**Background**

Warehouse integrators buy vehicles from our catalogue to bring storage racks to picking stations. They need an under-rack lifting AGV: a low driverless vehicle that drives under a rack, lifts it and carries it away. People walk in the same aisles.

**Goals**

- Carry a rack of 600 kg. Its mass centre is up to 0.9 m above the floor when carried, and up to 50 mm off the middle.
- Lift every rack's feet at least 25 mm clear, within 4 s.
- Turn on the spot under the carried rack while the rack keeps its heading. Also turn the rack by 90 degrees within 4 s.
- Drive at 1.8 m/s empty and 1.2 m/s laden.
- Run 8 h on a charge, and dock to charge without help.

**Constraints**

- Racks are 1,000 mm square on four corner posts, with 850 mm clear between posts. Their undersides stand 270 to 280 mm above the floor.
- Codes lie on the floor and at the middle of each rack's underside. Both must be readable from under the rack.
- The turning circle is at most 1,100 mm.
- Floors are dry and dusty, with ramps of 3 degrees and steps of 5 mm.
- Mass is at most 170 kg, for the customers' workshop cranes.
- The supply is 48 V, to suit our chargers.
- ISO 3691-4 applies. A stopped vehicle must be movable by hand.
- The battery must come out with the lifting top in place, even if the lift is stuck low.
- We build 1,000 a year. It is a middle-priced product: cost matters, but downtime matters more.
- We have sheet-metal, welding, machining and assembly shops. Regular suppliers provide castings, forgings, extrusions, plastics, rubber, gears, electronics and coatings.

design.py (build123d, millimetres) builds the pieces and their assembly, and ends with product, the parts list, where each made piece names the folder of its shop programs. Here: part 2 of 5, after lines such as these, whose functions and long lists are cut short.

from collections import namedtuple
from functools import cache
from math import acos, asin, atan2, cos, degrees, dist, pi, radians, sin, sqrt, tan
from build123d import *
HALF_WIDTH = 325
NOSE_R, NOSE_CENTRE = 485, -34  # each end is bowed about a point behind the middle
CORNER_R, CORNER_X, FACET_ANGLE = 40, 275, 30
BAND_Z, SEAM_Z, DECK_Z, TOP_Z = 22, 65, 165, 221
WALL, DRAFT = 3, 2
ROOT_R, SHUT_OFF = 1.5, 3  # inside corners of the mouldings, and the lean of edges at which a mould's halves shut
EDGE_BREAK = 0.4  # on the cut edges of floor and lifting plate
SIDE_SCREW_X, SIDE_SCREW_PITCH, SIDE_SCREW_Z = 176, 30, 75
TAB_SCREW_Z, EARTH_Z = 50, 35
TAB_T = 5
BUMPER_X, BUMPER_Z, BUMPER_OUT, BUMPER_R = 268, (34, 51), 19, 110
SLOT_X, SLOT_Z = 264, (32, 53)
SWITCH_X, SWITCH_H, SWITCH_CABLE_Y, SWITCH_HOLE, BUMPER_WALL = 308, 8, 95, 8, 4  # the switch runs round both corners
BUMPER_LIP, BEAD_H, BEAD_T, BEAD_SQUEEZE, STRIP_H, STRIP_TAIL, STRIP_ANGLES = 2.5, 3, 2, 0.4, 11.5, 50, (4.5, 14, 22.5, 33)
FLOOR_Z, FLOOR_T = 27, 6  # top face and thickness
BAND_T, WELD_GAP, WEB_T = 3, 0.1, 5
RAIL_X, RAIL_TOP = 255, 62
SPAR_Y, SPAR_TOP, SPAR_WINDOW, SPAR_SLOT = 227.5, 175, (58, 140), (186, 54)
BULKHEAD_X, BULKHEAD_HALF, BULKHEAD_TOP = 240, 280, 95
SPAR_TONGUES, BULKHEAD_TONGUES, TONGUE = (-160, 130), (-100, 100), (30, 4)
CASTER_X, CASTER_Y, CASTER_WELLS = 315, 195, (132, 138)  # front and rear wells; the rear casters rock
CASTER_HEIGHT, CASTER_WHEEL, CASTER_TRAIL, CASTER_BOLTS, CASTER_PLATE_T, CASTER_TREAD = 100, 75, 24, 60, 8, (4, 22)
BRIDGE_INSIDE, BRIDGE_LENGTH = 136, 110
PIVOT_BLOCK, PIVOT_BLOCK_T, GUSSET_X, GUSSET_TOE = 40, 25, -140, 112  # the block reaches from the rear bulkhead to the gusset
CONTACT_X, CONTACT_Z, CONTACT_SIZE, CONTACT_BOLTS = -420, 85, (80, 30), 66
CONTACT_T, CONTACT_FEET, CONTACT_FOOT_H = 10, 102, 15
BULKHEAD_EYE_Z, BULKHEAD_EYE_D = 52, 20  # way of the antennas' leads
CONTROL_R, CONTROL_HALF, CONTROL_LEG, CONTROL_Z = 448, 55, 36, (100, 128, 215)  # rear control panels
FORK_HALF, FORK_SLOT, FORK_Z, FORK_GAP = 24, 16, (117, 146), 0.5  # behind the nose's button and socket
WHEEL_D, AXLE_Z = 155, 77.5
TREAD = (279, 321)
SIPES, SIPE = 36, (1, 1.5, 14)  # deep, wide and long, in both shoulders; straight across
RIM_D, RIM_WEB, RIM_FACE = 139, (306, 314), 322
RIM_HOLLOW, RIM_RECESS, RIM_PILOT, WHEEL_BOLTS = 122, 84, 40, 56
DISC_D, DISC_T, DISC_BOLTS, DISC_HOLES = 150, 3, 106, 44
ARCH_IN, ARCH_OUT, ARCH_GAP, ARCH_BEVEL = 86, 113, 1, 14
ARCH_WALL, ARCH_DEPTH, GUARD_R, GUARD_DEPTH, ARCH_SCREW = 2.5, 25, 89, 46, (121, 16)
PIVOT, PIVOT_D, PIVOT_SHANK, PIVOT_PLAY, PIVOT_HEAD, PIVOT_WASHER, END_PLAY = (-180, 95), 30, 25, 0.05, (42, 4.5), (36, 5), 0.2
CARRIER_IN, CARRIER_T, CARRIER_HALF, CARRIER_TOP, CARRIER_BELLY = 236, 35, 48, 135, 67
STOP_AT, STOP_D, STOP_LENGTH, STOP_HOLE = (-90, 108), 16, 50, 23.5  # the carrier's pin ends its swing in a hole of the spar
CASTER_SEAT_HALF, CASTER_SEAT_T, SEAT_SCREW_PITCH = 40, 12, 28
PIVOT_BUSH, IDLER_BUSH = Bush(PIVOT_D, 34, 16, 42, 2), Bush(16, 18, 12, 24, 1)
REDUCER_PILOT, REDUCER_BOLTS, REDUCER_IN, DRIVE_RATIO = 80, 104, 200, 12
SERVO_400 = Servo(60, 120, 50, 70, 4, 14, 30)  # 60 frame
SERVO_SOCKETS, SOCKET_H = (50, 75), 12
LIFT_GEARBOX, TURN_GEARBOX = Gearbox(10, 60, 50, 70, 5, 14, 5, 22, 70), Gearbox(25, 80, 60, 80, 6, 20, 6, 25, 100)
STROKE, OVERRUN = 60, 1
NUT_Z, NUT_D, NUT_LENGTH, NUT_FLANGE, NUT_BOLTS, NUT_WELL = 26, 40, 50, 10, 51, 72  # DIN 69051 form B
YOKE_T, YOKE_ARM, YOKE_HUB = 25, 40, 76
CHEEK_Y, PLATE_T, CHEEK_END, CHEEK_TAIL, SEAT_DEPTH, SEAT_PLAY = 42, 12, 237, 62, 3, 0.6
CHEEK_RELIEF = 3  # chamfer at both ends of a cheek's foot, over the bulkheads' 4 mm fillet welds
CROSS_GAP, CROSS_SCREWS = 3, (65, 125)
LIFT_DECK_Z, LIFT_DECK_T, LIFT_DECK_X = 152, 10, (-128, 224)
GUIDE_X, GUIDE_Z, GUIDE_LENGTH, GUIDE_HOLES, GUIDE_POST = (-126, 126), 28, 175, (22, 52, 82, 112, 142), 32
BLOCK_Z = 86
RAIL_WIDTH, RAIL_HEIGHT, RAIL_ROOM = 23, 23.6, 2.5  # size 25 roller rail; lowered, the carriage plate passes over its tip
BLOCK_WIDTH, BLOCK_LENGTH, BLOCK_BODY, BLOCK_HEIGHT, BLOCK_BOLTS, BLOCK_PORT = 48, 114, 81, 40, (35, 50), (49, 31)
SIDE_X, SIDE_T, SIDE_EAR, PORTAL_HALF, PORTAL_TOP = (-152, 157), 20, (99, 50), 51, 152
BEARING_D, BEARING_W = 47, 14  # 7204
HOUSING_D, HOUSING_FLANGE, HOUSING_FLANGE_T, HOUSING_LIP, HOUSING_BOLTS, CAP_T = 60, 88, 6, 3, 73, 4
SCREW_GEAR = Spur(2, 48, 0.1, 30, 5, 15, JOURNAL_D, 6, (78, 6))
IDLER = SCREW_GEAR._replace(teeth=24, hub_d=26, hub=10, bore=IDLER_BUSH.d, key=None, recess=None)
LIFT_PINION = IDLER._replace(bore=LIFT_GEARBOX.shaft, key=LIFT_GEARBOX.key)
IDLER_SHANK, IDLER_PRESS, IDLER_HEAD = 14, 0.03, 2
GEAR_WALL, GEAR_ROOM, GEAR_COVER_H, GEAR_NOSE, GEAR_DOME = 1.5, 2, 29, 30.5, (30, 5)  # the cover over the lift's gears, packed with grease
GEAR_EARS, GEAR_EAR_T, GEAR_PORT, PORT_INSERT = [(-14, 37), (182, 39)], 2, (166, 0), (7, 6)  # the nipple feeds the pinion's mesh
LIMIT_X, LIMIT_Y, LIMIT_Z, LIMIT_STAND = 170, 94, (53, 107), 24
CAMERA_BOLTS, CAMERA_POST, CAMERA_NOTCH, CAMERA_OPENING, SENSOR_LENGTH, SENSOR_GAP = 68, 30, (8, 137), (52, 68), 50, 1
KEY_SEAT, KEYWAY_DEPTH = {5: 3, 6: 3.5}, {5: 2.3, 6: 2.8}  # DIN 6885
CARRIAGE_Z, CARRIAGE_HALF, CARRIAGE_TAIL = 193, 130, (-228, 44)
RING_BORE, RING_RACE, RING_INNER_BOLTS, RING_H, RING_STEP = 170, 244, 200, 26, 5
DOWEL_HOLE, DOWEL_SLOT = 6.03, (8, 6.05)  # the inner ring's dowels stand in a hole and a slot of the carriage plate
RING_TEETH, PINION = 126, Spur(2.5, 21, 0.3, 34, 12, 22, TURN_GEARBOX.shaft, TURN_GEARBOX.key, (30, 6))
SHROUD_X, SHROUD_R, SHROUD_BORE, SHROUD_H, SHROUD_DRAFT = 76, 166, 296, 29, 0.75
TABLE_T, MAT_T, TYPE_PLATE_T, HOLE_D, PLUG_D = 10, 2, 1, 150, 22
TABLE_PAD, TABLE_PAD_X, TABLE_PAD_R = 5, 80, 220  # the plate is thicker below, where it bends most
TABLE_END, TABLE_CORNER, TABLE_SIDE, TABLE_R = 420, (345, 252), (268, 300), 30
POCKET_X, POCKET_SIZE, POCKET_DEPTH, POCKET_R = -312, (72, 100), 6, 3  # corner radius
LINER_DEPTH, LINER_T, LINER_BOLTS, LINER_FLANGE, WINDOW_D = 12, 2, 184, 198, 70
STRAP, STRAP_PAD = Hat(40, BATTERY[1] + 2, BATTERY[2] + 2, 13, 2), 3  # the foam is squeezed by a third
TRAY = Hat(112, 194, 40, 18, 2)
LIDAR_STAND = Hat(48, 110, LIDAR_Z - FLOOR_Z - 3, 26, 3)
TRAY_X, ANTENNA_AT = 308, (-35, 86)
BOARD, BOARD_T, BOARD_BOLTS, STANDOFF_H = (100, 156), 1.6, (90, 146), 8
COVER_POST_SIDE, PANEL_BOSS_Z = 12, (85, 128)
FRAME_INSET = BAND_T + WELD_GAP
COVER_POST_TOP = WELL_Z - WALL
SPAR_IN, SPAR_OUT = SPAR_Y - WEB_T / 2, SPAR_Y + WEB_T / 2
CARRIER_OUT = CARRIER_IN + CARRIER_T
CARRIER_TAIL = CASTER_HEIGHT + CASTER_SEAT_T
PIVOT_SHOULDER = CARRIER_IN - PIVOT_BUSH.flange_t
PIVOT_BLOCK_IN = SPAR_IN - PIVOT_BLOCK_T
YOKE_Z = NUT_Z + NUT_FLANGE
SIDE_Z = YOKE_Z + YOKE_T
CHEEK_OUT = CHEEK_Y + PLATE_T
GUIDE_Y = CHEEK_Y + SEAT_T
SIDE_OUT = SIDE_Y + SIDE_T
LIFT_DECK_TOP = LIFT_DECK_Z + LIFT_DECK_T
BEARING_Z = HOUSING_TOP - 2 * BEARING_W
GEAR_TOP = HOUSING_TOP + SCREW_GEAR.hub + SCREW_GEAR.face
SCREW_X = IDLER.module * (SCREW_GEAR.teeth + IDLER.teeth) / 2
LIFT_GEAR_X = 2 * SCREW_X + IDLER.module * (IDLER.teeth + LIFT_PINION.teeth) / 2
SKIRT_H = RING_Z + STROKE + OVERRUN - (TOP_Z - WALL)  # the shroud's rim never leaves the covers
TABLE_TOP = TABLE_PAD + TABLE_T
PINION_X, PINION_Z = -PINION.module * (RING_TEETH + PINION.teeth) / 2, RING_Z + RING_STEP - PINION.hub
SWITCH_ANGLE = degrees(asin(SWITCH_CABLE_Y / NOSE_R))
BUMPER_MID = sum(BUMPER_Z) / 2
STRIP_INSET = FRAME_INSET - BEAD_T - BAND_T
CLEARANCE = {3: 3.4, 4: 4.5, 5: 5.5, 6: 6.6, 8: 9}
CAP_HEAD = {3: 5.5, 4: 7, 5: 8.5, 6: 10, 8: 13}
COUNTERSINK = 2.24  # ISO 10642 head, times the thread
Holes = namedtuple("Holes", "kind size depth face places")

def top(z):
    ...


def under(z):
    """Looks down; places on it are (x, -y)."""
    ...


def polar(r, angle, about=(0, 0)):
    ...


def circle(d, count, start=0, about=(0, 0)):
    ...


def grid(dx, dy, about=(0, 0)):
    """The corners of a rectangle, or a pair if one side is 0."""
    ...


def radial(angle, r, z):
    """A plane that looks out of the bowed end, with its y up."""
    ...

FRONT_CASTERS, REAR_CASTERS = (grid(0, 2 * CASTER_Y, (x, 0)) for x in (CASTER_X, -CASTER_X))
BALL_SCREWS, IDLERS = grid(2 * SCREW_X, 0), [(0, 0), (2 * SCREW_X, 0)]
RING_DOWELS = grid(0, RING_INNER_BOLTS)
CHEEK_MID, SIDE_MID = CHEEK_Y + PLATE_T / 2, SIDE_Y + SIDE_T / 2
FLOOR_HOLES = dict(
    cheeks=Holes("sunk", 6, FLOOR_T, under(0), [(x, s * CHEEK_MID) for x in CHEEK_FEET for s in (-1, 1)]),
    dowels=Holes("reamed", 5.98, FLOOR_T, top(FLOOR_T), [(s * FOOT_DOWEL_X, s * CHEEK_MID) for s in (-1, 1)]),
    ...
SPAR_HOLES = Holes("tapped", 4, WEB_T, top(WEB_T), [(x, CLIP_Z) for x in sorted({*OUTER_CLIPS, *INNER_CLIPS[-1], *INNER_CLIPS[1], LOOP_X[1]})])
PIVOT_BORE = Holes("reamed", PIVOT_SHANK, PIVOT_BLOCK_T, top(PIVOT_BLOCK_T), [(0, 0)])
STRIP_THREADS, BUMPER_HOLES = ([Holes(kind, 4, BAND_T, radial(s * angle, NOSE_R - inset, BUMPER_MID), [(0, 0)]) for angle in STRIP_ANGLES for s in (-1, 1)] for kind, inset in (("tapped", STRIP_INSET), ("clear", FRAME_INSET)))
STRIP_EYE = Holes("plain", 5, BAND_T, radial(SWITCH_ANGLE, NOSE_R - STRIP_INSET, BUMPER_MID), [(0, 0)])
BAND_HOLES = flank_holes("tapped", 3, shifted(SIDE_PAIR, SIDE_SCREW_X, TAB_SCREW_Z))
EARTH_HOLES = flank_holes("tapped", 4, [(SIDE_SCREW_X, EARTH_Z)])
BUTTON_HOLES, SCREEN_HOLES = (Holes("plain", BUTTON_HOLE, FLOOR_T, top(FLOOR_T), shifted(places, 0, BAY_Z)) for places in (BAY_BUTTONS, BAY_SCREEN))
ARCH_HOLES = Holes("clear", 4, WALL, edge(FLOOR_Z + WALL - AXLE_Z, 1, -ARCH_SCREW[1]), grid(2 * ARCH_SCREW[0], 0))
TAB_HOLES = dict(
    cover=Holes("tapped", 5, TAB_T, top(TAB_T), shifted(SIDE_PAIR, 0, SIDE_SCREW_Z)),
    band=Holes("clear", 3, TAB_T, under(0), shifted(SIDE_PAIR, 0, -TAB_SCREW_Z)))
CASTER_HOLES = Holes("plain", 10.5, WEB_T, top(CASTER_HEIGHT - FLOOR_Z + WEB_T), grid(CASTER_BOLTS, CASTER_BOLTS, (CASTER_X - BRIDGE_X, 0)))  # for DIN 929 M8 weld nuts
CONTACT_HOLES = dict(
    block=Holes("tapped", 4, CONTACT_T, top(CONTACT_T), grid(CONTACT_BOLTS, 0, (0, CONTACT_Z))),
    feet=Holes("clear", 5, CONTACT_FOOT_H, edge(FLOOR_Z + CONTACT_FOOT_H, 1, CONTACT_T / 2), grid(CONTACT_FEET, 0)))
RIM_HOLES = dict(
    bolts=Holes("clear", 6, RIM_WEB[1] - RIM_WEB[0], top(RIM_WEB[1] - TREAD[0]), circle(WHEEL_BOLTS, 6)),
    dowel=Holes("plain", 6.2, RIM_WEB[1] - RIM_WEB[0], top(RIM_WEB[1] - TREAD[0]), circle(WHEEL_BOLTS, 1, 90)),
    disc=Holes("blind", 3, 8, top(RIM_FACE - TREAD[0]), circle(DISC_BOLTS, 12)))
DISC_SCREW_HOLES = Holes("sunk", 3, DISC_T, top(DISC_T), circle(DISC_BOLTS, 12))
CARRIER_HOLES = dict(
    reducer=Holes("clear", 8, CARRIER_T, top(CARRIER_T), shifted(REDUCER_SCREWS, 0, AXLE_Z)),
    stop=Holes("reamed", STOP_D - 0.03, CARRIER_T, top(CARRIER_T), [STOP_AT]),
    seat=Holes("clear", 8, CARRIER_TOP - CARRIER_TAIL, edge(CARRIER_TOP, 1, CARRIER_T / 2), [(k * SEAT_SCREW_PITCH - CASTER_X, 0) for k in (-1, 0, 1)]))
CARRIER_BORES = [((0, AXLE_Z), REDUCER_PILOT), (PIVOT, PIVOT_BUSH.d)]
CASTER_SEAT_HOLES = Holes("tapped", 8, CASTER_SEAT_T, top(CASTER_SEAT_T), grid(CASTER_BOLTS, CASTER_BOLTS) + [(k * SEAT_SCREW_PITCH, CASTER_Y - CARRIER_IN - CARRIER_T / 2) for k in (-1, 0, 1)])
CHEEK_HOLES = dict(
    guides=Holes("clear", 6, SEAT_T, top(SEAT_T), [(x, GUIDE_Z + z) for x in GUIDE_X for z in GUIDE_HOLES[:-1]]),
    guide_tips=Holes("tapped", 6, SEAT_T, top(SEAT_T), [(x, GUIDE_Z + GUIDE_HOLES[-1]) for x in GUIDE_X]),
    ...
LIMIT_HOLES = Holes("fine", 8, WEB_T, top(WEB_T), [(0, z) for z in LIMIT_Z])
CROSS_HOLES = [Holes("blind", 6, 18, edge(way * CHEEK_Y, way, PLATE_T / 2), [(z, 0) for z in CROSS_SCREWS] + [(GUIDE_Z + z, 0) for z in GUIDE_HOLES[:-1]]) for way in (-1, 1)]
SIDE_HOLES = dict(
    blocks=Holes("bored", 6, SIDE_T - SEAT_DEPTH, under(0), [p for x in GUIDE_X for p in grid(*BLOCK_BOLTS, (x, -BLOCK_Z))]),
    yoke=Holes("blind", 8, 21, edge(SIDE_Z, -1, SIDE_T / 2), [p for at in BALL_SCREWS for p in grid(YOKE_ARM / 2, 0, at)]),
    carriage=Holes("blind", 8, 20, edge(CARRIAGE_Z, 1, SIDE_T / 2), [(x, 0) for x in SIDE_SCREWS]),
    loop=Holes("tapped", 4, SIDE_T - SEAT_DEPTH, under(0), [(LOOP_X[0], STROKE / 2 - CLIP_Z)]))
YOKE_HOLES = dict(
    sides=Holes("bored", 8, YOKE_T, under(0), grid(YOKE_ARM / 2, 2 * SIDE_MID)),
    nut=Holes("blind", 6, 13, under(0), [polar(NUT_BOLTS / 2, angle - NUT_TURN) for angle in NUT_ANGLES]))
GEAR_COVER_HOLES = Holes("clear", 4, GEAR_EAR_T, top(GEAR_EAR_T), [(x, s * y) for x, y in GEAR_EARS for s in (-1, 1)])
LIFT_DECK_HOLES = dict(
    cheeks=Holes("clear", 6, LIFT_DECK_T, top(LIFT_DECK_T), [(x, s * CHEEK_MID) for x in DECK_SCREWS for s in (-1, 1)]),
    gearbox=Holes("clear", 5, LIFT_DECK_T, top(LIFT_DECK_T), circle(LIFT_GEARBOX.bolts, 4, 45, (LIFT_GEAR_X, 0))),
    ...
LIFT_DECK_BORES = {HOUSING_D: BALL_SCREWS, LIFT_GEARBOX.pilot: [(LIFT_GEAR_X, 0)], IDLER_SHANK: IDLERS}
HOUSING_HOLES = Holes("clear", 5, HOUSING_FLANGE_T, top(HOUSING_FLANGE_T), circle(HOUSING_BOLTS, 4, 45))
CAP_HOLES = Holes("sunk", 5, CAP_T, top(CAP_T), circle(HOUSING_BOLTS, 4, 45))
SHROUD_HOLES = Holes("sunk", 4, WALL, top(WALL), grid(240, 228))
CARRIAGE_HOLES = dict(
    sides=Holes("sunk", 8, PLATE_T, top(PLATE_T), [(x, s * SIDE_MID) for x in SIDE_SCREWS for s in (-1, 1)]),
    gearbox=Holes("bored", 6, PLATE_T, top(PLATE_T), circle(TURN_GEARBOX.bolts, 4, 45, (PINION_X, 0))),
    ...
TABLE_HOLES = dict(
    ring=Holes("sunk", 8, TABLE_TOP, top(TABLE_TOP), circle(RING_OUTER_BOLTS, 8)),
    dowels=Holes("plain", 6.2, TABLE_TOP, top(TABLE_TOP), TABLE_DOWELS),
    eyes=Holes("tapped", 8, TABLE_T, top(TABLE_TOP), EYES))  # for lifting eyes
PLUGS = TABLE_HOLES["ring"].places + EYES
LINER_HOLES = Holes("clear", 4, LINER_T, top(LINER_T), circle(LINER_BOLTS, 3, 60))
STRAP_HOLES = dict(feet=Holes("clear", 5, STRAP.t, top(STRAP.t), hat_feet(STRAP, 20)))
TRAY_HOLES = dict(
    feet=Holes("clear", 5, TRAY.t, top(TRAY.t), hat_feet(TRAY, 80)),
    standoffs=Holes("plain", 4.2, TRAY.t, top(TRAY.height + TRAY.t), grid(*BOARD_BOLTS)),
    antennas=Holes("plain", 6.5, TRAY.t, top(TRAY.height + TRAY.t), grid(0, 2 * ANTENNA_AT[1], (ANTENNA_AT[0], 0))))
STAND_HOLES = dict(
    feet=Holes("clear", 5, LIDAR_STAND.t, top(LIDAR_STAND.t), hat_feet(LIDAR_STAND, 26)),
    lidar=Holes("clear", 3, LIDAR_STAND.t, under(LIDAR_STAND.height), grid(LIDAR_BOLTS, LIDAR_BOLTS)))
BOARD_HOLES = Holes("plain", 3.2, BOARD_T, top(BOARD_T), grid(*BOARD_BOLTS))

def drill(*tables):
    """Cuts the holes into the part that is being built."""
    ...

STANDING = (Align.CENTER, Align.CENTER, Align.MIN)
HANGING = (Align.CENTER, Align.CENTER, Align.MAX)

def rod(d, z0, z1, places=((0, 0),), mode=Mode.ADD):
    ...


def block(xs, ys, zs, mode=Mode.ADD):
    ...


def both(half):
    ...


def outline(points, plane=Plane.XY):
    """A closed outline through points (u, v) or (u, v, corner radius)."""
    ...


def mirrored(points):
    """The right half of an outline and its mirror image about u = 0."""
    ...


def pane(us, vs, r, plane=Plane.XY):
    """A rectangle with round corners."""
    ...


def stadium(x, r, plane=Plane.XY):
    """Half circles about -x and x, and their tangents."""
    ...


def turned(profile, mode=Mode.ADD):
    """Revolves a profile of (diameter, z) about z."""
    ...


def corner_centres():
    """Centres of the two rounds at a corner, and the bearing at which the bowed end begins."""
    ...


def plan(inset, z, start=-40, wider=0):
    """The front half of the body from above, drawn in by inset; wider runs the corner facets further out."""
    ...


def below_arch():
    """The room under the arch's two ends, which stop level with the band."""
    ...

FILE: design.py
@cache
def arch_solids():
    """The arch about the axle, its face at z = 0: the outside with feet and mudguard, and all that is hollowed out of it."""
    slope = tan(radians(1))
    section = [(-5, 2), (11, 2), (11, ARCH_WALL), (6, ARCH_WALL, ROOT_R), (5, GUARD_DEPTH), (1, GUARD_DEPTH), (0, ARCH_WALL, ROOT_R), (-5, ARCH_WALL)]
    guard = [(2 * GUARD_R + d, -deep, *r) for d, deep, *r in section]

    def drum(wall):
        with BuildPart() as part:
            r = ARCH_OUT - wall
            turned([(0, -wall), (2 * r, -wall), (2 * (r + ARCH_DEPTH * slope), -wall - ARCH_DEPTH), (0, -wall - ARCH_DEPTH)])
            with Locations((0, -ARCH_BEVEL, 2 - wall)):  # the bevel, widest at the top
                Cone(r + 2 * ARCH_DEPTH + 6, r - 2, ARCH_DEPTH + 4, align=HANGING, rotation=(0, 0, -90), mode=Mode.INTERSECT)
        return part.part

    with BuildPart() as outside:
        add(drum(0))
        foot = FLOOR_Z - AXLE_Z
        for s in (-1, 1):
            extrude(outline([(foot, -ARCH_DEPTH), (foot + WALL + 0.1, -ARCH_DEPTH), (foot + WALL - 0.1, -7), (foot + 0.2, -7)], Plane.YZ.offset(s * 99)), amount=31, dir=(s, 0, 0))
            fillet(outside.edges(Select.NEW).sort_by(SortBy.LENGTH)[-2:], ROOT_R)
        turned(guard)
    with BuildPart() as hollow:
        add(drum(ARCH_WALL))
        side = hollow.faces().filter_by(GeomType.CONE).sort_by(SortBy.AREA)[-1]
        fillet([e for e in side.edges() if e.center().Z > -ARCH_DEPTH / 2], ROOT_R)
        turned(guard, Mode.SUBTRACT)
        rod(2 * ARCH_IN, -WALL, 1)
        add(below_arch())
    return outside.part, hollow.part


def make_arch():
    outside, hollow = arch_solids()
    with BuildPart() as part:
        add(outside)
        add(hollow, mode=Mode.SUBTRACT)
        drill(ARCH_HOLES)
    return part.part


def bumper_plan(inset, z):
    """The bumper's outer line: it leaves the side flush, and stands out ahead of the nose."""
    r, reach = BUMPER_R - inset, NOSE_R + BUMPER_OUT - BUMPER_R
    bearing = degrees(asin((HALF_WIDTH - BUMPER_R) / reach))
    centre = polar(reach, bearing, (NOSE_CENTRE, 0))
    side = [(BUMPER_X, HALF_WIDTH - inset), polar(r, 90, centre), polar(r, bearing, centre)]
    with BuildSketch(top(z)) as sketch:
        with BuildLine():
            for s in (1, -1):
                a, b, c = [(x, s * y) for x, y in side]
                Line(a, b)
                RadiusArc(b, c, s * r)
            RadiusArc(side[-1], c, NOSE_R + BUMPER_OUT - inset)
            Line(side[0], a)
        make_face()
    return sketch.sketch


@cache
def bumper_solids():
    """The bumper as a solid with its foot, and what the frame, the clamp strip and the switch take out of it."""
    low, room = BUMPER_Z[0] + BUMPER_LIP, BUMPER_Z[1] - BUMPER_Z[0] - 2 * BUMPER_LIP
    with BuildPart() as outside:
        extrude(bumper_plan(0, BUMPER_Z[0]), amount=BUMPER_Z[1] - BUMPER_Z[0], dir=(0, 0, 1))
        fillet([e for e in outside.edges().filter_by(Plane.XY) if e.center().X > BUMPER_X + 1], 2)
        extrude(plan(FRAME_INSET - BEAD_T, SLOT_Z[0] + 0.2, start=BUMPER_X), amount=SLOT_Z[1] - SLOT_Z[0] - 0.4, dir=(0, 0, 1))
    with BuildPart() as hollow:
        extrude(bumper_plan(BUMPER_WALL, low), amount=room, dir=(0, 0, 1))
        for z in (low, low + room - BEAD_H):
            extrude(plan(FRAME_INSET - BEAD_T, z, start=RAIL_X), amount=BEAD_H, dir=(0, 0, 1), mode=Mode.SUBTRACT)
        block((SWITCH_X - 4, 500), both(HALF_WIDTH), (0, SEAM_Z), Mode.INTERSECT)
        extrude(plan(FRAME_INSET + BEAD_SQUEEZE, BAND_Z, start=RAIL_X), amount=SEAM_Z - BAND_Z, dir=(0, 0, 1))
    return outside.part, hollow.part


def make_bumper():
    outside, hollow = bumper_solids()
    with BuildPart() as part:
        add(outside)
        add(hollow, mode=Mode.SUBTRACT)
    return part.part


def through_bow(tables):
    """The same holes, run out through the hollow side of a rolled strip."""
    return [holes._replace(depth=2 * BAND_T) for holes in tables]


def make_clamp_strip():
    """Follows the bow and both corners, and ends on the facets."""
    low, (x, y) = BUMPER_MID - STRIP_H / 2, polar(-STRIP_TAIL, -FACET_ANGLE, corner_centres()[1])
    with BuildPart() as part:
        extrude(plan(STRIP_INSET, low, start=RAIL_X), amount=STRIP_H, dir=(0, 0, 1))
        extrude(plan(STRIP_INSET + BAND_T, low, start=RAIL_X - 5), amount=STRIP_H, dir=(0, 0, 1), mode=Mode.SUBTRACT)
        for s in (-1, 1):
            split(bisect_by=Plane((x, s * y, 0), z_dir=(*polar(1, -s * FACET_ANGLE), 0)), keep=Keep.TOP)
        drill(*through_bow([*STRIP_THREADS, STRIP_EYE]))
    return part.part


def band(*holes):
    with BuildPart() as part:
        extrude(plan(0, BAND_Z, start=50), amount=SEAM_Z - BAND_Z, dir=(0, 0, 1))
        extrude(plan(BAND_T, BAND_Z, start=40), amount=SEAM_Z - BAND_Z, dir=(0, 0, 1), mode=Mode.SUBTRACT)
        with Locations(Plane.XZ.location * Pos(0, AXLE_Z)):
            Cylinder(ARCH_OUT + ARCH_GAP, 2 * HALF_WIDTH + 2, mode=Mode.SUBTRACT)
        block((SLOT_X, 500), both(400), (0, SLOT_Z[1]), Mode.SUBTRACT)
        drill(*holes)
    return part.part


def make_front_band():
    return band(*BAND_HOLES, *EARTH_HOLES)


def make_rear_band():
    return band(*BAND_HOLES)


def make_kick_strip():
    """Carries the band on below the bumper."""
    with BuildPart() as part:
        extrude(plan(0, BAND_Z, start=SLOT_X), amount=SLOT_Z[0] - BAND_Z, dir=(0, 0, 1))
        extrude(plan(BAND_T, BAND_Z, start=SLOT_X - 5), amount=SLOT_Z[0] - BAND_Z, dir=(0, 0, 1), mode=Mode.SUBTRACT)
    return part.part


def table_outline():
    with BuildSketch() as sketch:
        with BuildLine():
            (cx, cy), (sx, sy) = TABLE_CORNER, TABLE_SIDE
            for s in (1, -1):
                ThreePointArc((s * cx, -cy), (s * TABLE_END, 0), (s * cx, cy))
                Polyline((cx, s * cy), (sx, s * sy), (-sx, s * sy), (-cx, s * cy))
        make_face()
        fillet([v for v in sketch.vertices() if abs(v.Y) > 1], TABLE_R)
        Circle(HOLE_D / 2, mode=Mode.SUBTRACT)
    return sketch.sketch


def pocket_outline(z, gap=0):
    x, y = POCKET_SIZE[0] / 2 - gap, POCKET_SIZE[1] / 2 - gap
    return pane((POCKET_X - x, POCKET_X + x), both(y), POCKET_R, top(z))


def make_lifting_plate():
    with BuildPart() as part:
        extrude(top(TABLE_PAD) * table_outline(), amount=TABLE_T, dir=(0, 0, 1))
        extrude(stadium(TABLE_PAD_X, TABLE_PAD_R), amount=TABLE_PAD)
        rod(HOLE_D, 0, TABLE_PAD, mode=Mode.SUBTRACT)
        extrude(pocket_outline(TABLE_TOP), amount=POCKET_DEPTH, dir=(0, 0, -1), mode=Mode.SUBTRACT)
        pad, rim, _, face = part.faces().filter_by(Plane.XY).sort_by(Axis.Z)
        chamfer(pad.edges() + rim.outer_wire().edges() + face.edges(), EDGE_BREAK)
        drill(*TABLE_HOLES.values())
    return part.part


def make_mat():
    with BuildPart() as part:
        extrude(table_outline(), amount=MAT_T, dir=(0, 0, 1))
        extrude(pocket_outline(0), amount=MAT_T, dir=(0, 0, 1), mode=Mode.SUBTRACT)
        rod(PLUG_D + 0.1, 0, MAT_T, PLUGS, Mode.SUBTRACT)
    return part.part


def make_plug():
    with BuildPart() as part:
        rod(PLUG_D, 0, MAT_T)
    return part.part


def make_type_plate():
    with BuildPart() as part:
        extrude(pocket_outline(0, 0.5), amount=TYPE_PLATE_T, dir=(0, 0, 1))
    return part.part


def make_tyre():
    """Polyurethane of 92 Shore A, moulded onto the rim."""
    width = TREAD[1] - TREAD[0]
    with BuildPart() as part:
        turned([(RIM_D, 0.5), (RIM_D - 1, 0), (WHEEL_D, 0, 2), (WHEEL_D, width, 1), (RIM_D, width)])
        with Locations((0, 0, 0), (0, 0, width)), PolarLocations(WHEEL_D / 2, SIPES, 180 / SIPES):
            Box(2 * SIPE[0], SIPE[1], 2 * SIPE[2], mode=Mode.SUBTRACT)
    return part.part


def make_wheel_disc():
    with BuildPart() as part:
        rod(DISC_D, 0, DISC_T)
        rod(3, 0, DISC_T, circle(DISC_BOLTS, 4, 75), Mode.SUBTRACT)
        rod(5, 0, DISC_T, circle(DISC_HOLES, 2), Mode.SUBTRACT)
        drill(DISC_SCREW_HOLES)
    return part.part


# ================================================================ welded frame
def tongues(places):
    """The lower edge of a web, from left to right, with the tongues that find the floor's slots."""
    half, deep = TONGUE[0] / 2, FLOOR_Z - TONGUE[1]
    return [p for u in places for p in ((u - half, FLOOR_Z), (u - half, deep), (u + half, deep), (u + half, FLOOR_Z))]


BULKHEAD_EYE = (ANTENNA_AT[1], BULKHEAD_EYE_Z)


def make_floor():
    with BuildPart() as part:
        with BuildSketch():
            add(plan(FRAME_INSET, 0, start=0))
            mirror(about=Plane.YZ)
            for casters, well in zip((FRONT_CASTERS, REAR_CASTERS), CASTER_WELLS):
                with Locations(*casters):
                    Circle(well / 2, mode=Mode.SUBTRACT)
            for s in (-1, 1):  # wheel notches
                notch = [(55, s * (REDUCER_IN - 8), 8), (55, s * (TREAD[0] - 3), 5), (104, s * (TREAD[0] - 3), 5), (104, s * HALF_WIDTH)]
                add(outline(mirrored(notch)), mode=Mode.SUBTRACT)
            with Locations(*BALL_SCREWS):
                Circle(NUT_WELL / 2, mode=Mode.SUBTRACT)
            RectangleRounded(*CAMERA_OPENING, 12, mode=Mode.SUBTRACT)
            with Locations(*[(x, s * SPAR_Y) for x in SPAR_TONGUES for s in (-1, 1)]):
                Rectangle(TONGUE[0] + 1, WEB_T + 1, mode=Mode.SUBTRACT)
            with Locations(*[(s * (BULKHEAD_X + WEB_T / 2), y) for y in BULKHEAD_TONGUES for s in (-1, 1)]):
                Rectangle(WEB_T + 1, TONGUE[0] + 1, mode=Mode.SUBTRACT)
        extrude(amount=FLOOR_T, dir=(0, 0, 1))
        chamfer(part.faces().sort_by(Axis.Z)[0].edges(), EDGE_BREAK)
        drill(*FLOOR_HOLES.values())
    return part.part


def make_spar():
    """Bridges the drive motor, carries the rocker's pivot and stop, and ties the bulkheads together."""
    rear, front = tongues(SPAR_TONGUES)[:4], tongues(SPAR_TONGUES)[4:]
    half, high = SPAR_WINDOW
    window = [(-half, FLOOR_Z), (-half, high, 10), (half, high, 10), (half, FLOOR_Z)]
    back = [(BULKHEAD_X, FLOOR_Z), (BULKHEAD_X, BULKHEAD_TOP), (150, BULKHEAD_TOP, 20), (85, SPAR_TOP, 20), (-165, SPAR_TOP, 8), (-180, high + 2, 8), (-215, high + 2, 10), (-BULKHEAD_X, BULKHEAD_TOP), (-BULKHEAD_X, FLOOR_Z)]
    with BuildPart() as part:
        with BuildSketch():
            add(outline(rear + window + front + back))
            with Locations(*grid(2 * SPAR_SLOT[0], 0, (0, SPAR_SLOT[1]))):  # for the keys of the tab and lift motor screws
                SlotOverall(80, 28, mode=Mode.SUBTRACT)
            for at, d in ((PIVOT, PIVOT_SHANK + 2), (STOP_AT, STOP_HOLE)):
                with Locations(at):
                    Circle(d / 2, mode=Mode.SUBTRACT)
        extrude(amount=WEB_T, dir=(0, 0, 1))
        drill(SPAR_HOLES)
    return part.part


def make_pivot_block():
    """Welded to the spar between the rear bulkhead and a gusset, and reamed in the frame."""
    with BuildPart() as part:
        block((-BULKHEAD_X - PIVOT[0], GUSSET_X - PIVOT[0]), both(PIVOT_BLOCK / 2), (0, PIVOT_BLOCK_T))
        drill(PIVOT_BORE)
    return part.part


def make_gusset():
    high = PIVOT[1] + PIVOT_BLOCK / 2
    with BuildPart() as part:
        extrude(outline([(GUSSET_TOE, FLOOR_Z), (SPAR_IN, FLOOR_Z), (SPAR_IN, high), (PIVOT_BLOCK_IN, high), (GUSSET_TOE, FLOOR_Z + 10, 3)]), amount=WEB_T, dir=(0, 0, 1))
    return part.part


def make_sensor_stand():
    """Holds the lift's limit sensors to the edge of the left side plate."""
    with BuildPart() as part:
        extrude(outline(mirrored([(LIMIT_STAND / 2, FLOOR_Z), (LIMIT_STAND / 2, LIMIT_Z[1] + LIMIT_STAND / 2, 5)])), amount=WEB_T, dir=(0, 0, 1))
        drill(LIMIT_HOLES)
    return part.part


def control_panel(hand, holes):
    """Stands behind a window of the rear cover, on a leg beside the caster's well. So the cover carries no wire."""
    knee, low, high = CONTROL_Z
    contour = [(CONTROL_HALF, FLOOR_Z), (CONTROL_HALF, high, 4), (-CONTROL_HALF, high, 4), (-CONTROL_HALF, low, 4), (-25, low, 10), (CONTROL_HALF - CONTROL_LEG, knee, 10), (CONTROL_HALF - CONTROL_LEG, FLOOR_Z)]
    with BuildPart() as part:
        extrude(outline([(hand * u, *rest) for u, *rest in contour]), amount=FLOOR_T, dir=(0, 0, 1))
        drill(holes)
    return part.part


def make_button_panel():
    return control_panel(1, BUTTON_HOLES)


def make_screen_panel():
    return control_panel(-1, SCREEN_HOLES)


def make_bulkhead():
    with BuildPart() as part:
        with BuildSketch():
            add(outline(tongues(BULKHEAD_TONGUES) + mirrored([(BULKHEAD_HALF, FLOOR_Z), (BULKHEAD_HALF, BULKHEAD_TOP, 8)])))
            with Locations(BULKHEAD_EYE):
                Circle(BULKHEAD_EYE_D / 2, mode=Mode.SUBTRACT)
        extrude(amount=WEB_T, dir=(0, 0, 1))
    return part.part


def make_bumper_rail():
    with BuildPart() as part:
        extrude(plan(FRAME_INSET, FLOOR_Z, start=RAIL_X), amount=RAIL_TOP - FLOOR_Z, dir=(0, 0, 1))
        extrude(plan(FRAME_INSET + BAND_T, FLOOR_Z, start=RAIL_X - 5), amount=RAIL_TOP - FLOOR_Z, dir=(0, 0, 1), mode=Mode.SUBTRACT)
        with Locations(radial(SWITCH_ANGLE, NOSE_R - FRAME_INSET, BUMPER_MID)):
            Cylinder(SWITCH_HOLE / 2, 20, mode=Mode.SUBTRACT)
        drill(*through_bow(BUMPER_HOLES))
    return part.part


def channel(length, inside, height, t, foot=0):
    """Sheet bent to a U that stands on its edges, or with feet to a top hat; all inner radii are t."""
    y = inside / 2
    outer = [(y + t + foot, 0), (y + t + foot, t), (y + t, t, t)] if foot else [(y + t, 0)]
    outer += [(y + t, height + t, 2 * t)]
    inner = [(y, height, t), (y, 0, 2 * t) if foot else (y, 0)]
    section = mirrored(outer) + list(reversed(mirrored(list(reversed(inner)))))
    extrude(outline(section, Plane.YZ), amount=length / 2, both=True)


def make_caster_bridge():
    with BuildPart() as part:
        channel(BRIDGE_LENGTH, BRIDGE_INSIDE, CASTER_HEIGHT - FLOOR_Z, WEB_T)
        drill(CASTER_HOLES)
    return part.part


def make_contact_plate():
    """Comes off by two screws, so that the battery slides out under the lowered plate."""
    half, end, foot = CONTACT_SIZE[0] / 2 + 2, CONTACT_FEET / 2 + 8, FLOOR_Z + CONTACT_FOOT_H
    with BuildPart() as part:
        extrude(outline(mirrored([(end, FLOOR_Z), (end, foot, 2), (half, foot, 3), (half, CONTACT_Z + CONTACT_SIZE[1] / 2, 5)])), amount=CONTACT_T, dir=(0, 0, 1))
        drill(*CONTACT_HOLES.values())
    return part.part


def make_panel_fork():
    """Stands behind the nose panel on both sides of a device's nut, and takes the blow of a hand."""
    root, tip = FORK_Z
    with BuildPart() as part:
        extrude(outline(mirrored([(FORK_HALF, FLOOR_Z), (FORK_HALF, tip, 3), (FORK_SLOT, tip, 3), (FORK_SLOT, root, 6)])), amount=FLOOR_T, dir=(0, 0, 1))
    return part.part


def make_cover_tab():
    with BuildPart() as part:
        extrude(pane(both(25), (TAB_SCREW_Z - 8, SIDE_SCREW_Z + 8), 4), amount=TAB_T, dir=(0, 0, 1))
        drill(*TAB_HOLES.values())
    return part.part


def tapped_ends(m, depth, length):
    """A blind thread in each end of a post."""
    return [Holes("blind", m, depth, face, [(0, 0)]) for face in (under(0), top(length))]


COVER_POST_LENGTH = COVER_POST_TOP - FLOOR_Z
COVER_POST_THREADS = tapped_ends(5, 11, COVER_POST_LENGTH)

COVER_POST_HOLES = Holes("plain", 3.9, COVER_POST_SIDE, Plane((-COVER_POST_SIDE / 2, 0, 0), x_dir=(0, 0, 1), z_dir=(-1, 0, 0)), [(z - FLOOR_Z, 0) for z in PANEL_BOSS_Z])


def make_cover_post():
    """Carries the nose panel and the front cover's deck."""
    with BuildPart() as part:
        Box(COVER_POST_SIDE, COVER_POST_SIDE, COVER_POST_LENGTH, align=STANDING)
        drill(*COVER_POST_THREADS, COVER_POST_HOLES)
    return part.part


def hat(size, holes):
    with BuildPart() as part:
        channel(size.length, size.inside, size.height, size.t, size.foot)
        drill(*holes.values())
    return part.part


def make_battery_strap():
    return hat(STRAP, STRAP_HOLES)


def make_board_tray():
    return hat(TRAY, TRAY_HOLES)


def make_lidar_stand():
    return hat(LIDAR_STAND, STAND_HOLES)


def make_control_board():
    with BuildPart() as part:
        extrude(pane(both(BOARD[0] / 2), both(BOARD[1] / 2), 3), amount=BOARD_T, dir=(0, 0, 1))
        drill(BOARD_HOLES)
    return part.part


# ================================================================ drive unit
RIM_PROFILE = [(RIM_HOLLOW + 1, 0), (RIM_D - 1, 0), (RIM_D, 0.5), (RIM_D, RIM_FACE - TREAD[0] - 0.5), (RIM_D - 1, RIM_FACE - TREAD[0]),
               (RIM_RECESS + 1, RIM_FACE - TREAD[0]), (RIM_RECESS, RIM_FACE - TREAD[0] - 0.5), (RIM_RECESS, RIM_WEB[1] - TREAD[0]), (RIM_PILOT, RIM_WEB[1] - TREAD[0]),
               (RIM_PILOT, RIM_WEB[0] - TREAD[0] + 0.8), (RIM_PILOT + 1.6, RIM_WEB[0] - TREAD[0]), (RIM_HOLLOW, RIM_WEB[0] - TREAD[0]), (RIM_HOLLOW, 0.5)]


def make_wheel_rim():
    with BuildPart() as part:
        turned(RIM_PROFILE)
        drill(*RIM_HOLES.values())
    return part.part


def carrier_outline():
    """A boss round the reducer, a belly under the pivot, and a tail over the rear caster."""
    h, end = CARRIER_HALF, -CASTER_X - CASTER_SEAT_HALF
    return outline([
        (-h, AXLE_Z - h, 10), (h, AXLE_Z - h, 8), (h, AXLE_Z + h, 8), (-h, AXLE_Z + h, 30), (STOP_AT[0], CARRIER_TOP, 30), (end, CARRIER_TOP, 3), (end, CARRIER_TAIL, 2),
        (-BULKHEAD_X, CARRIER_TAIL, 20), (PIVOT[0] - 19, CARRIER_BELLY, 20), (PIVOT[0] + 20, CARRIER_BELLY, 20), (STOP_AT[0] + 5, CARRIER_BELLY + 16, 20)])


def chamfered_bore(d, z0, z1, places=((0, 0),), lead=0.5):
    """A bore with a lead-in at its upper end."""
    rod(d, z0, z1, places, Mode.SUBTRACT)
    with Locations(*[(x, y, z1) for x, y in places]):
        Cone(d / 2, d / 2 + lead, lead, align=HANGING, mode=Mode.SUBTRACT)


def make_drive_carrier():
    """The rocker; either face may look outward."""
    with BuildPart() as part:
        extrude(carrier_outline(), amount=CARRIER_T, dir=(0, 0, 1))
        for at, d in CARRIER_BORES:
            chamfered_bore(d, 0, CARRIER_T, [at])
            with Locations(at):
                Cone(d / 2 + 0.5, d / 2, 0.5, align=STANDING, mode=Mode.SUBTRACT)
        drill(*CARRIER_HOLES.values())
    return part.part


def make_caster_seat():
    """Screwed under the rocker's tail; its origin is the caster's axis."""
    with BuildPart() as part:
        extrude(pane(both(CASTER_SEAT_HALF), (CASTER_Y - CARRIER_OUT, CASTER_SEAT_HALF), 6), amount=CASTER_SEAT_T, dir=(0, 0, 1))
        drill(CASTER_SEAT_HOLES)
    return part.part


def headed_pin(shank, shank_length, journal, journal_length, head):
    """Profile of a pin, from the lead-in of its shank up to its head; the shoulder is at z = 0."""
    d, high = head[0], journal_length + head[1]
    return [(shank - 2, -shank_length), (shank, 1 - shank_length), (shank, 0), (journal - 0.6, 0), (journal, 0.3), (journal, journal_length), (d, journal_length), (d, high - 0.5), (d - 1, high)]


PIVOT_PROFILE = headed_pin(PIVOT_SHANK - PIVOT_PLAY, PIVOT_SHOULDER - PIVOT_BLOCK_IN - 1, PIVOT_D - PIVOT_PLAY, CARRIER_T + 2 * PIVOT_BUSH.flange_t + END_PLAY, PIVOT_HEAD)
PIVOT_THREAD = Holes("blind", 8, 20, under(PIVOT_PROFILE[0][1]), [(0, 0)])


def make_pivot_pin():
    with BuildPart() as part:
        turned([(0, PIVOT_PROFILE[0][1]), *PIVOT_PROFILE, (0, PIVOT_PROFILE[-1][1])])
        drill(PIVOT_THREAD)
    return part.part


# ================================================================ lift
def cheek_outline():
    """The rail posts stop the carriage below. The tail stays under the turntable's motor, and a notch passes the floor camera's cable."""
    (rear, front), (half, notch), post, stop = GUIDE_X, CAMERA_NOTCH, GUIDE_POST / 2, CARRIAGE_Z - OVERRUN
    return outline([
        *mirrored([(-CHEEK_END, FLOOR_Z + CHEEK_RELIEF), (CHEEK_RELIEF - CHEEK_END, FLOOR_Z)]), (CHEEK_END, LIFT_DECK_Z, 14),
        (front + post, LIFT_DECK_Z, 5.5), (front + post, stop, 3), (front - post, stop, 3), (front - post, LIFT_DECK_Z, 5.5),
        (half, LIFT_DECK_Z, 2), (half, notch, 5.5), (-half, notch, 5.5), (-half, LIFT_DECK_Z, 2),
        (rear + post, LIFT_DECK_Z, 5.5), (rear + post, stop, 3), (rear - post, stop, 3), (rear - post, CHEEK_TAIL, 25), (-CHEEK_END, CHEEK_TAIL, 6)])


def cheek_windows():
    """For the yokes, which the windows' tops stop above; for the lift motor; and one that lightens."""
    slot, half, motor_z = YOKE_ARM / 2 + 6, SERVO_400.side / 2 + 1.5, LIFT_DECK_Z - LIFT_GEARBOX.drop
    return [*[pane((x - slot, x + slot), (YOKE_Z - 2 * OVERRUN, SIDE_Z + STROKE + OVERRUN), 5) for x, _ in BALL_SCREWS],
            pane((LIFT_GEAR_X - half, LIFT_GEAR_X + half), (motor_z - half, motor_z + half), 5), pane(both(24), (56, 112), 14)]


def guide_seats(t, width, ends, run_out=0):
    """Seats in the top face, open at the lower edge. Only the front one has a reference shoulder, at its rear."""
    (rear, front), half = GUIDE_X, width / 2
    return [pane(xs, ends, 5.5, top(t)) for xs in ((rear - half - SEAT_PLAY - run_out, rear + half + SEAT_PLAY), (front - half, front + half + SEAT_PLAY))]


def rail_seats():
    return guide_seats(PLATE_T, RAIL_WIDTH, (FLOOR_Z - 15, CARRIAGE_Z + 7))


def block_seats():
    return guide_seats(SIDE_T, BLOCK_WIDTH, (SIDE_EAR[1] - 15, BLOCK_Z + BLOCK_LENGTH / 2 + 5), run_out=6)


def lift_plate(contour, windows, seats, holes, t=PLATE_T):
    with BuildPart() as part:
        extrude(contour, amount=t, dir=(0, 0, 1))
        for window in windows:
            extrude(window, amount=t, dir=(0, 0, 1), mode=Mode.SUBTRACT)
        for seat in seats:
            extrude(seat, amount=SEAT_DEPTH, dir=(0, 0, -1), mode=Mode.SUBTRACT)
        drill(*holes)
    return part.part


def other_hand(piece):
    with BuildPart() as part:
        add(mirror(piece, Plane.YZ, mode=Mode.PRIVATE))
    return part.part


def make_right_cheek():
    return lift_plate(cheek_outline(), cheek_windows(), rail_seats(), CHEEK_HOLES.values())


def make_left_cheek():
    return other_hand(make_right_cheek())


def cross_outline():
    return pane((FLOOR_Z + CROSS_GAP, LIFT_DECK_Z - CROSS_GAP), both(CHEEK_Y), 2)


def make_cross_web():
    """Stands between the cheeks behind a pair of rails, takes their screws, and keeps the tower square when the load leans sideways."""
    return lift_plate(cross_outline(), [], [], CROSS_HOLES)


def side_outline():
    """A portal over the drive motor, with an ear for each block; its top is relieved for the tips of the ring's screws."""
    (rear, front), (ear, low), half = SIDE_X, SIDE_EAR, PORTAL_HALF
    return outline([
        (rear, low, 2), *mirrored([(-ear, low, 2), (-ear, SIDE_Z, 5.5), (-half, SIDE_Z, 3), (-half, PORTAL_TOP, 14)]), (front, low, 2), (front, CARRIAGE_Z, 2),
        (half + 2, CARRIAGE_Z), (half - 4, CARRIAGE_Z - 2, 8), (4 - half, CARRIAGE_Z - 2, 8), (-half - 2, CARRIAGE_Z), (rear, CARRIAGE_Z, 2)])


def make_left_side_plate():
    return lift_plate(side_outline(), [], block_seats(), SIDE_HOLES.values(), SIDE_T)


def make_right_side_plate():
    return other_hand(make_left_side_plate())


def yoke_outline():
    arm, hub, end = YOKE_ARM / 2, YOKE_HUB / 2, SIDE_OUT + 1
    return outline(mirrored([(arm, -end, 3), (arm, -hub, 12), (hub, -hub + 18, 12), (hub, hub - 18, 12), (arm, hub, 12), (arm, end, 3)]))


def make_yoke():
    with BuildPart() as part:
        extrude(yoke_outline(), amount=YOKE_T, dir=(0, 0, 1))
        rod(NUT_D + 0.2, 0, YOKE_T, mode=Mode.SUBTRACT)
        Cone(NUT_D / 2 + 0.6, NUT_D / 2 + 0.1, 0.5, align=STANDING, mode=Mode.SUBTRACT)
        drill(*YOKE_HOLES.values())
    return part.part


def make_lift_deck():
    """Its bores set the centres of all five gears."""
    (rear, front), (back, ahead), post, wide, narrow = LIFT_DECK_X, GUIDE_X, GUIDE_POST / 2 + 6, CHEEK_OUT + 2, CHEEK_Y - 0.5
    side = [(rear, narrow, 4), (back + post, narrow), (back + post, CHEEK_MID), (back + post + 8, wide), (ahead - post - 8, wide), (ahead - post, CHEEK_MID), (ahead - post, narrow),
            (ahead + post + 6, narrow), (ahead + post + 6, wide, 2), (front, wide, 4)]
    with BuildPart() as part:
        extrude(outline(side + [(p[0], -p[1], *p[2:]) for p in reversed(side)]), amount=LIFT_DECK_T, dir=(0, 0, 1))
        for d, places in LIFT_DECK_BORES.items():
            chamfered_bore(d, 0, LIFT_DECK_T, places, 0.5 if d > IDLER_SHANK else 0.2)
        drill(*LIFT_DECK_HOLES.values())
    return part.part


def gear_cover_form(wall):
    """The room round the five gears and the gearbox's screws, with a dome over the pinion's end screw; with wall, the cover's outside."""
    big, small = (size.module * (size.teeth + 2) / 2 + GEAR_ROOM + wall for size in (SCREW_GEAR, IDLER))
    high, nose = GEAR_COVER_H - GEAR_WALL + wall, 2 * (GEAR_NOSE + wall)
    with BuildPart() as part:
        with BuildSketch() as foot:
            with Locations(*BALL_SCREWS):
                Circle(big)
            with Locations((SCREW_X, 0)):
                Rectangle(2 * (LIFT_GEAR_X - SCREW_X), 2 * small)
            with Locations((LIFT_GEAR_X, 0)):
                Rectangle(nose, nose)
            fillet([v for v in foot.vertices() if abs(v.Y) > small + 1], 1 + wall / 2)
            fillet([v for v in foot.vertices() if v.X < 2 * SCREW_X and abs(v.Y) > 1], 5 - wall)
        extrude(foot.sketch, amount=high, taper=1)
        with Locations((LIFT_GEAR_X, 0, high)):
            Cone(GEAR_DOME[0] / 2 + wall, GEAR_DOME[0] / 2 + wall - 0.5, GEAR_DOME[1], align=STANDING)
    return part.part


@cache
def gear_cover_solids():
    """The cover with its ears and the boss of its grease nipple, and its hollow; the heads of the idler pins close the two holes in its top."""
    with BuildPart() as outside:
        add(gear_cover_form(GEAR_WALL))
        for x, y in GEAR_EARS:
            extrude(pane((x - 5.5, x + 5.5), both(y + 5.5), 4), amount=GEAR_EAR_T, dir=(0, 0, 1))
        with Locations((*GEAR_PORT, GEAR_COVER_H)):
            Cone(PORT_INSERT[0], PORT_INSERT[0] - 0.2, GEAR_DOME[1], align=STANDING)
    with BuildPart() as hollow:
        add(gear_cover_form(0))
        rod(IDLER_BUSH.flange - 1.4, 0, GEAR_COVER_H, IDLERS)
        rod(CLEARANCE[4], 0, GEAR_EAR_T, GEAR_COVER_HOLES.places)
        rod(PORT_INSERT[0], 0, GEAR_COVER_H + GEAR_DOME[1], [GEAR_PORT])
    return outside.part, hollow.part


def make_gear_cover():
    outside, hollow = gear_cover_solids()
    with BuildPart() as part:
        add(outside)
        add(hollow, mode=Mode.SUBTRACT)
    return part.part


HOUSING_LOW = BEARING_Z - HOUSING_LIP - LIFT_DECK_TOP
HOUSING_OUTSIDE = [(HOUSING_D - 2, HOUSING_LOW), (HOUSING_D - 0.05, HOUSING_LOW + 1), (HOUSING_D - 0.05, 0), (HOUSING_FLANGE, 0), (HOUSING_FLANGE, HOUSING_FLANGE_T)]
HOUSING_INSIDE = [(BEARING_D + 1, HOUSING_FLANGE_T), (BEARING_D, HOUSING_FLANGE_T - 0.5), (BEARING_D, HOUSING_LOW + HOUSING_LIP), (41, HOUSING_LOW + HOUSING_LIP), (41, HOUSING_LOW)]


def make_bearing_housing():
    with BuildPart() as part:
        turned(HOUSING_OUTSIDE + HOUSING_INSIDE)
        drill(HOUSING_HOLES)
    return part.part


def make_bearing_cap():
    with BuildPart() as part:
        rod(HOUSING_FLANGE, 0, CAP_T)
        rod(41, 0, CAP_T, mode=Mode.SUBTRACT)
        drill(CAP_HOLES)
    return part.part


def gear(module, teeth, backlash):
    """Involute teeth of 20 degrees; the first points along x."""
    pitch = module * teeth / 2
    base, tip, root = pitch * cos(radians(20)), pitch + module, pitch - 1.25 * module

    def half(r):
        press = acos(min(base / r, 1))
        return degrees((pi * module / 4 - backlash / 2) / pitch + tan(radians(20)) - radians(20) - tan(press) + press)

    start = max(base, root)
    with BuildSketch() as sketch:
        with BuildLine():
            edges = []
            for k in range(teeth):
                at = 360 * k / teeth
                up, down = ([Vector(*polar(r, at + s * half(r))) for r in (start, (start + tip) / 2, tip)] for s in (-1, 1))
                foot, heel, toe = (Vector(*polar(root, a)) for a in (at - half(root), at + half(root), at + 360 / teeth - half(root)))
                edges += [Edge.make_three_point_arc(*up), Edge.make_line(up[2], down[2]), Edge.make_three_point_arc(*down), Edge.make_line(heel, toe)]
                edges += [Edge.make_line(foot, up[0]), Edge.make_line(down[0], heel)] if base > root else []
            add(edges)
        make_face()
    return sketch.sketch


def spur(size):
    """A gear that stands on its hub, with a DIN 6885 keyway toward +x and a recess for its nut or washer, if it has them."""
    high = size.hub + size.face
    with BuildPart() as part:
        rod(size.hub_d, 0, size.hub)
        extrude(top(size.hub) * gear(size.module, size.teeth, size.backlash), amount=size.face, dir=(0, 0, 1))
        rod(size.bore, 0, high, mode=Mode.SUBTRACT)
        Cone(size.bore / 2 + 0.5, size.bore / 2, 0.5, align=STANDING, mode=Mode.SUBTRACT)
        if size.recess:
            rod(size.recess[0], high - size.recess[1], high, mode=Mode.SUBTRACT)
        else:
            chamfered_bore(size.bore, 0, high)
        if size.key:
            block((0, size.bore / 2 + KEYWAY_DEPTH[size.key]), both(size.key / 2), (0, high), Mode.SUBTRACT)
    return part.part


def make_screw_gear():
    return spur(SCREW_GEAR)


def make_idler_gear():
    return spur(IDLER)


def make_lift_pinion():
    return spur(LIFT_PINION)


IDLER_PROFILE = headed_pin(IDLER_SHANK + IDLER_PRESS, LIFT_DECK_T - 0.5, IDLER_BUSH.bore - PIVOT_PLAY, GEAR_TOP + IDLER_BUSH.flange_t + END_PLAY - LIFT_DECK_TOP, (IDLER_BUSH.flange - 2, IDLER_HEAD))


def make_idler_pin():
    with BuildPart() as part:
        turned([(0, IDLER_PROFILE[0][1]), *IDLER_PROFILE, (0, IDLER_PROFILE[-1][1])])
    return part.part


# ================================================================ turntable
def dowel_slot():
    """Lies along the line of the ring's dowels: it takes up their distance, and holds the ring toward the pinion."""
    with BuildSketch() as sketch:
        with Locations(RING_DOWELS[1]):
            SlotOverall(*DOWEL_SLOT, rotation=90)
    return sketch.sketch


def make_carriage_plate():
    rear, front = SIDE_X
    side = [(*CARRIAGE_TAIL, 10), (rear, CARRIAGE_HALF, 10), (front - 15, CARRIAGE_HALF, 6), (front, CARRIAGE_HALF - 15, 6)]
    with BuildPart() as part:
        with BuildSketch():
            add(outline(side + [(x, -y, r) for x, y, r in reversed(side)]))
            Circle(RING_BORE / 2 - 1, mode=Mode.SUBTRACT)
            with Locations(*[(x, y) for x in GUIDE_X for y in both(GUIDE_Y + RAIL_HEIGHT / 2)]):
                RectangleRounded(RAIL_WIDTH + 2 * RAIL_ROOM, RAIL_HEIGHT + 2 * RAIL_ROOM, 4, mode=Mode.SUBTRACT)
        extrude(amount=PLATE_T, dir=(0, 0, 1))
        rod(TURN_GEARBOX.pilot, 0, PLATE_T, [(PINION_X, 0)], Mode.SUBTRACT)
        extrude(dowel_slot(), amount=PLATE_T, mode=Mode.SUBTRACT)
        drill(*CARRIAGE_HOLES.values())
    return part.part


def make_pinion():
    return spur(PINION)


def shroud_blank():
    """Its deck lies on the carriage plate. Above, it guards ring gear and pinion; below, its skirt closes the covers' shaft over the whole stroke."""
    slope = tan(radians(SHROUD_DRAFT))
    with BuildPart() as part:
        for plane, height in ((top(0), SHROUD_H), (under(0), SKIRT_H)):
            extrude(stadium(SHROUD_X, SHROUD_R, plane), amount=height, taper=SHROUD_DRAFT)
        for rim, depth in ((under(SHROUD_H), SHROUD_H - WALL), (top(-SKIRT_H), SKIRT_H)):
            extrude(stadium(SHROUD_X, SHROUD_R - WALL + depth * slope, rim), amount=depth, taper=SHROUD_DRAFT, mode=Mode.SUBTRACT)
        fillet(part.faces().filter_by(Plane.XY).filter_by_position(Axis.Z, -1, WALL + 1).edges(), ROOT_R)
        rod(SHROUD_BORE, 0, WALL, mode=Mode.SUBTRACT)
        rod(PINION.module * (PINION.teeth + 4), 0, WALL, [(PINION_X, 0)], Mode.SUBTRACT)
    return part.part


def make_gear_shroud():
    with BuildPart() as part:
        add(shroud_blank())
        drill(SHROUD_HOLES)
    return part.part


@cache
def liner_solids():
    """The cup that, with the camera's window, closes the ring's bore, below its flange at z = 0; and its hollow."""
    d, low = HOLE_D, -LINER_DEPTH
    with BuildPart() as outside:
        turned([(0, low), (d + 2 * LINER_T - 1, low, 4), (d + 2 * LINER_T, 0, 1), (LINER_FLANGE, 0), (LINER_FLANGE, LINER_T), (0, LINER_T)])
    with BuildPart() as hollow:
        turned([(0, low - 1), (WINDOW_D - 10, low - 1), (WINDOW_D - 10, low + LINER_T), (d - 1, low + LINER_T, 2), (d, LINER_T + 1), (0, LINER_T + 1)])
        rod(CLEARANCE[4], -1, LINER_T + 1, LINER_HOLES.places)
    return outside.part, hollow.part


def make_liner():
    outside, hollow = liner_solids()
    with BuildPart() as part:
        add(outside)
        add(hollow, mode=Mode.SUBTRACT)
    return part.part


# ================================================================ bought parts
def hexagon(across, z0, z1, mode=Mode.ADD):
    with BuildSketch(top(z0)) as sketch:
        RegularPolygon(across / 2, 6, major_radius=False)
    extrude(sketch.sketch, amount=z1 - z0, mode=mode)


def shank(m, length, z):
    return [(m, z), (m, -length + 0.1 * m), (0.8 * m, -length), (0, -length)]


@cache
def screw(name):
    """An ISO 4762 cap, ISO 7380 button, ISO 4017 hexagon or ISO 10642 countersunk screw."""
    standard, size = name.split(" M")
    m, length = map(int, size.split("x"))
    small_key = {3: 2, 4: 2.5, 5: 3, 6: 4, 8: 5}[m]
    with BuildPart() as part:
        if standard == "ISO4762":
            d = CAP_HEAD[m]
            turned([(0, m), (0.9 * d, m), (d, 0.9 * m), (d, 0), *shank(m, length, 0)])
            hexagon({3: 2.5, 4: 3, 5: 4, 6: 5, 8: 6}[m], 0.45 * m, m, Mode.SUBTRACT)
        elif standard == "ISO7380":
            d, h = {4: 7.6, 5: 9.5, 6: 10.5}[m], 0.55 * m
            turned([(0, h), (0.4 * d, h), (0.9 * d, 0.4 * h), (d, 0.15 * h), (d, 0), *shank(m, length, 0)])
            hexagon(small_key, 0.4 * h, h, Mode.SUBTRACT)
        elif standard == "ISO4017":
            turned([(0, 0), *shank(m, length, 0)])
            hexagon(1.6 * m, 0, 0.7 * m)
        else:
            d = COUNTERSINK * m
            turned([(0, 0), (d, 0), *shank(m, length, (m - d) / 2)])
            hexagon(small_key, -0.44 * m, 0, Mode.SUBTRACT)
    return part.part


def tapping_screw(d, length, head, height):
    with BuildPart() as part:
        turned([(0, height), (0.65 * head, height), (head, 0.55 * height), (head, 0), (d, 0), (d, 0.8 * d - length), (0.2 * d, -length), (0, -length)])
    return part.part


def ring(bore, d, height):
    with BuildPart() as part:
        rod(d, 0, height)
        rod(bore, 0, height, mode=Mode.SUBTRACT)
    return part.part


def make_pivot_washer():
    d, t = PIVOT_WASHER
    with BuildPart() as part:
        rod(d, 0, t)
        drill(Holes("sunk", 8, t, under(0), [(0, 0)]))
    return part.part


NIPPLE_THREAD = 5


def make_grease_nipple():
    """DIN 3405 A, M6."""
    with BuildPart() as part:
        hexagon(7, 0, 3)
        rod(6, -NIPPLE_THREAD, 0)
        with Locations((0, 0, 3)):
            Cone(1, 2.8, 1.2, align=HANGING, mode=Mode.SUBTRACT)
    return part.part


def make_nipple_insert():
    d, length = PORT_INSERT
    with BuildPart() as part:
        rod(d, -length, 0)
        rod(6, -length, 0, mode=Mode.SUBTRACT)
    return part.part


def pin(d, length):
    """ISO 2338."""
    with BuildPart() as part:
        turned([(0, 0), (0.8 * d, 0), (d, 0.1 * d), (d, length - 0.1 * d), (0.8 * d, length), (0, length)])
    return part.part


def flanged_bush(size):
    """Its flange lies below z = 0; it is 0.05 larger than its seat."""
    d, high = size.d + 0.05, size.length - size.flange_t
    with BuildPart() as part:
        turned([(size.bore, -size.flange_t), (size.flange, -size.flange_t), (size.flange, 0), (d, 0), (d, high - 0.5), (d - 0.6, high), (size.bore, high)])
    return part.part


def key(size, length):
    """DIN 6885 parallel key along z, its seat at x = 0."""
    with BuildPart() as part:
        with BuildSketch(Plane.YZ):
            SlotOverall(length, size, rotation=90)
        extrude(amount=size)
    return part.part


def key_seat(d, size, length, z):
    add(key(size, length).moved(Pos(d / 2 - KEY_SEAT[size], 0, z)), mode=Mode.SUBTRACT)


def square_body(side, z0, z1, r=5):
    extrude(pane(both(side / 2), both(side / 2), r, top(z0)), amount=z1 - z0, dir=(0, 0, 1))


def servo_screws(servo):
    return circle(servo.bolts, 4, 45)


def servo_case(servo):
    """Flange at z = 0, body below: stator, brake and encoder cap, with the power and the encoder socket."""
    side, length = servo.side, servo.length
    with BuildPart() as part:
        square_body(side, -length + 22, 0)
        square_body(side - 6, -length, -length + 22, 12)
        rod(servo.pilot - 0.04, 0, 3)
        rod(CAP_HEAD[servo.screw] + 5, -length, -8, servo_screws(servo), Mode.SUBTRACT)
        with Locations(*[(x * 1.2, y * 1.2, -length) for x, y in servo_screws(servo)]):
            Box(17, 17, length - 8, align=STANDING, mode=Mode.SUBTRACT)
        rod(CLEARANCE[servo.screw], -8, 0, servo_screws(servo), Mode.SUBTRACT)
        for z in SERVO_SOCKETS:
            block(both(12), (side / 2 - 1, side / 2 + SOCKET_H), (-z - 9, -z + 9))
        rod(servo.shaft + 0.1, -length + 10, 3, mode=Mode.SUBTRACT)
        rod(side / 2 + 1, -0.55 * length - 0.5, -14.5, mode=Mode.SUBTRACT)
    return part.part


def servo_rotor(servo):
    with BuildPart() as part:
        rod(servo.shaft, -servo.length + 10.5, servo.reach)
        rod(servo.side / 2, -0.55 * servo.length, -15)
    return part.part
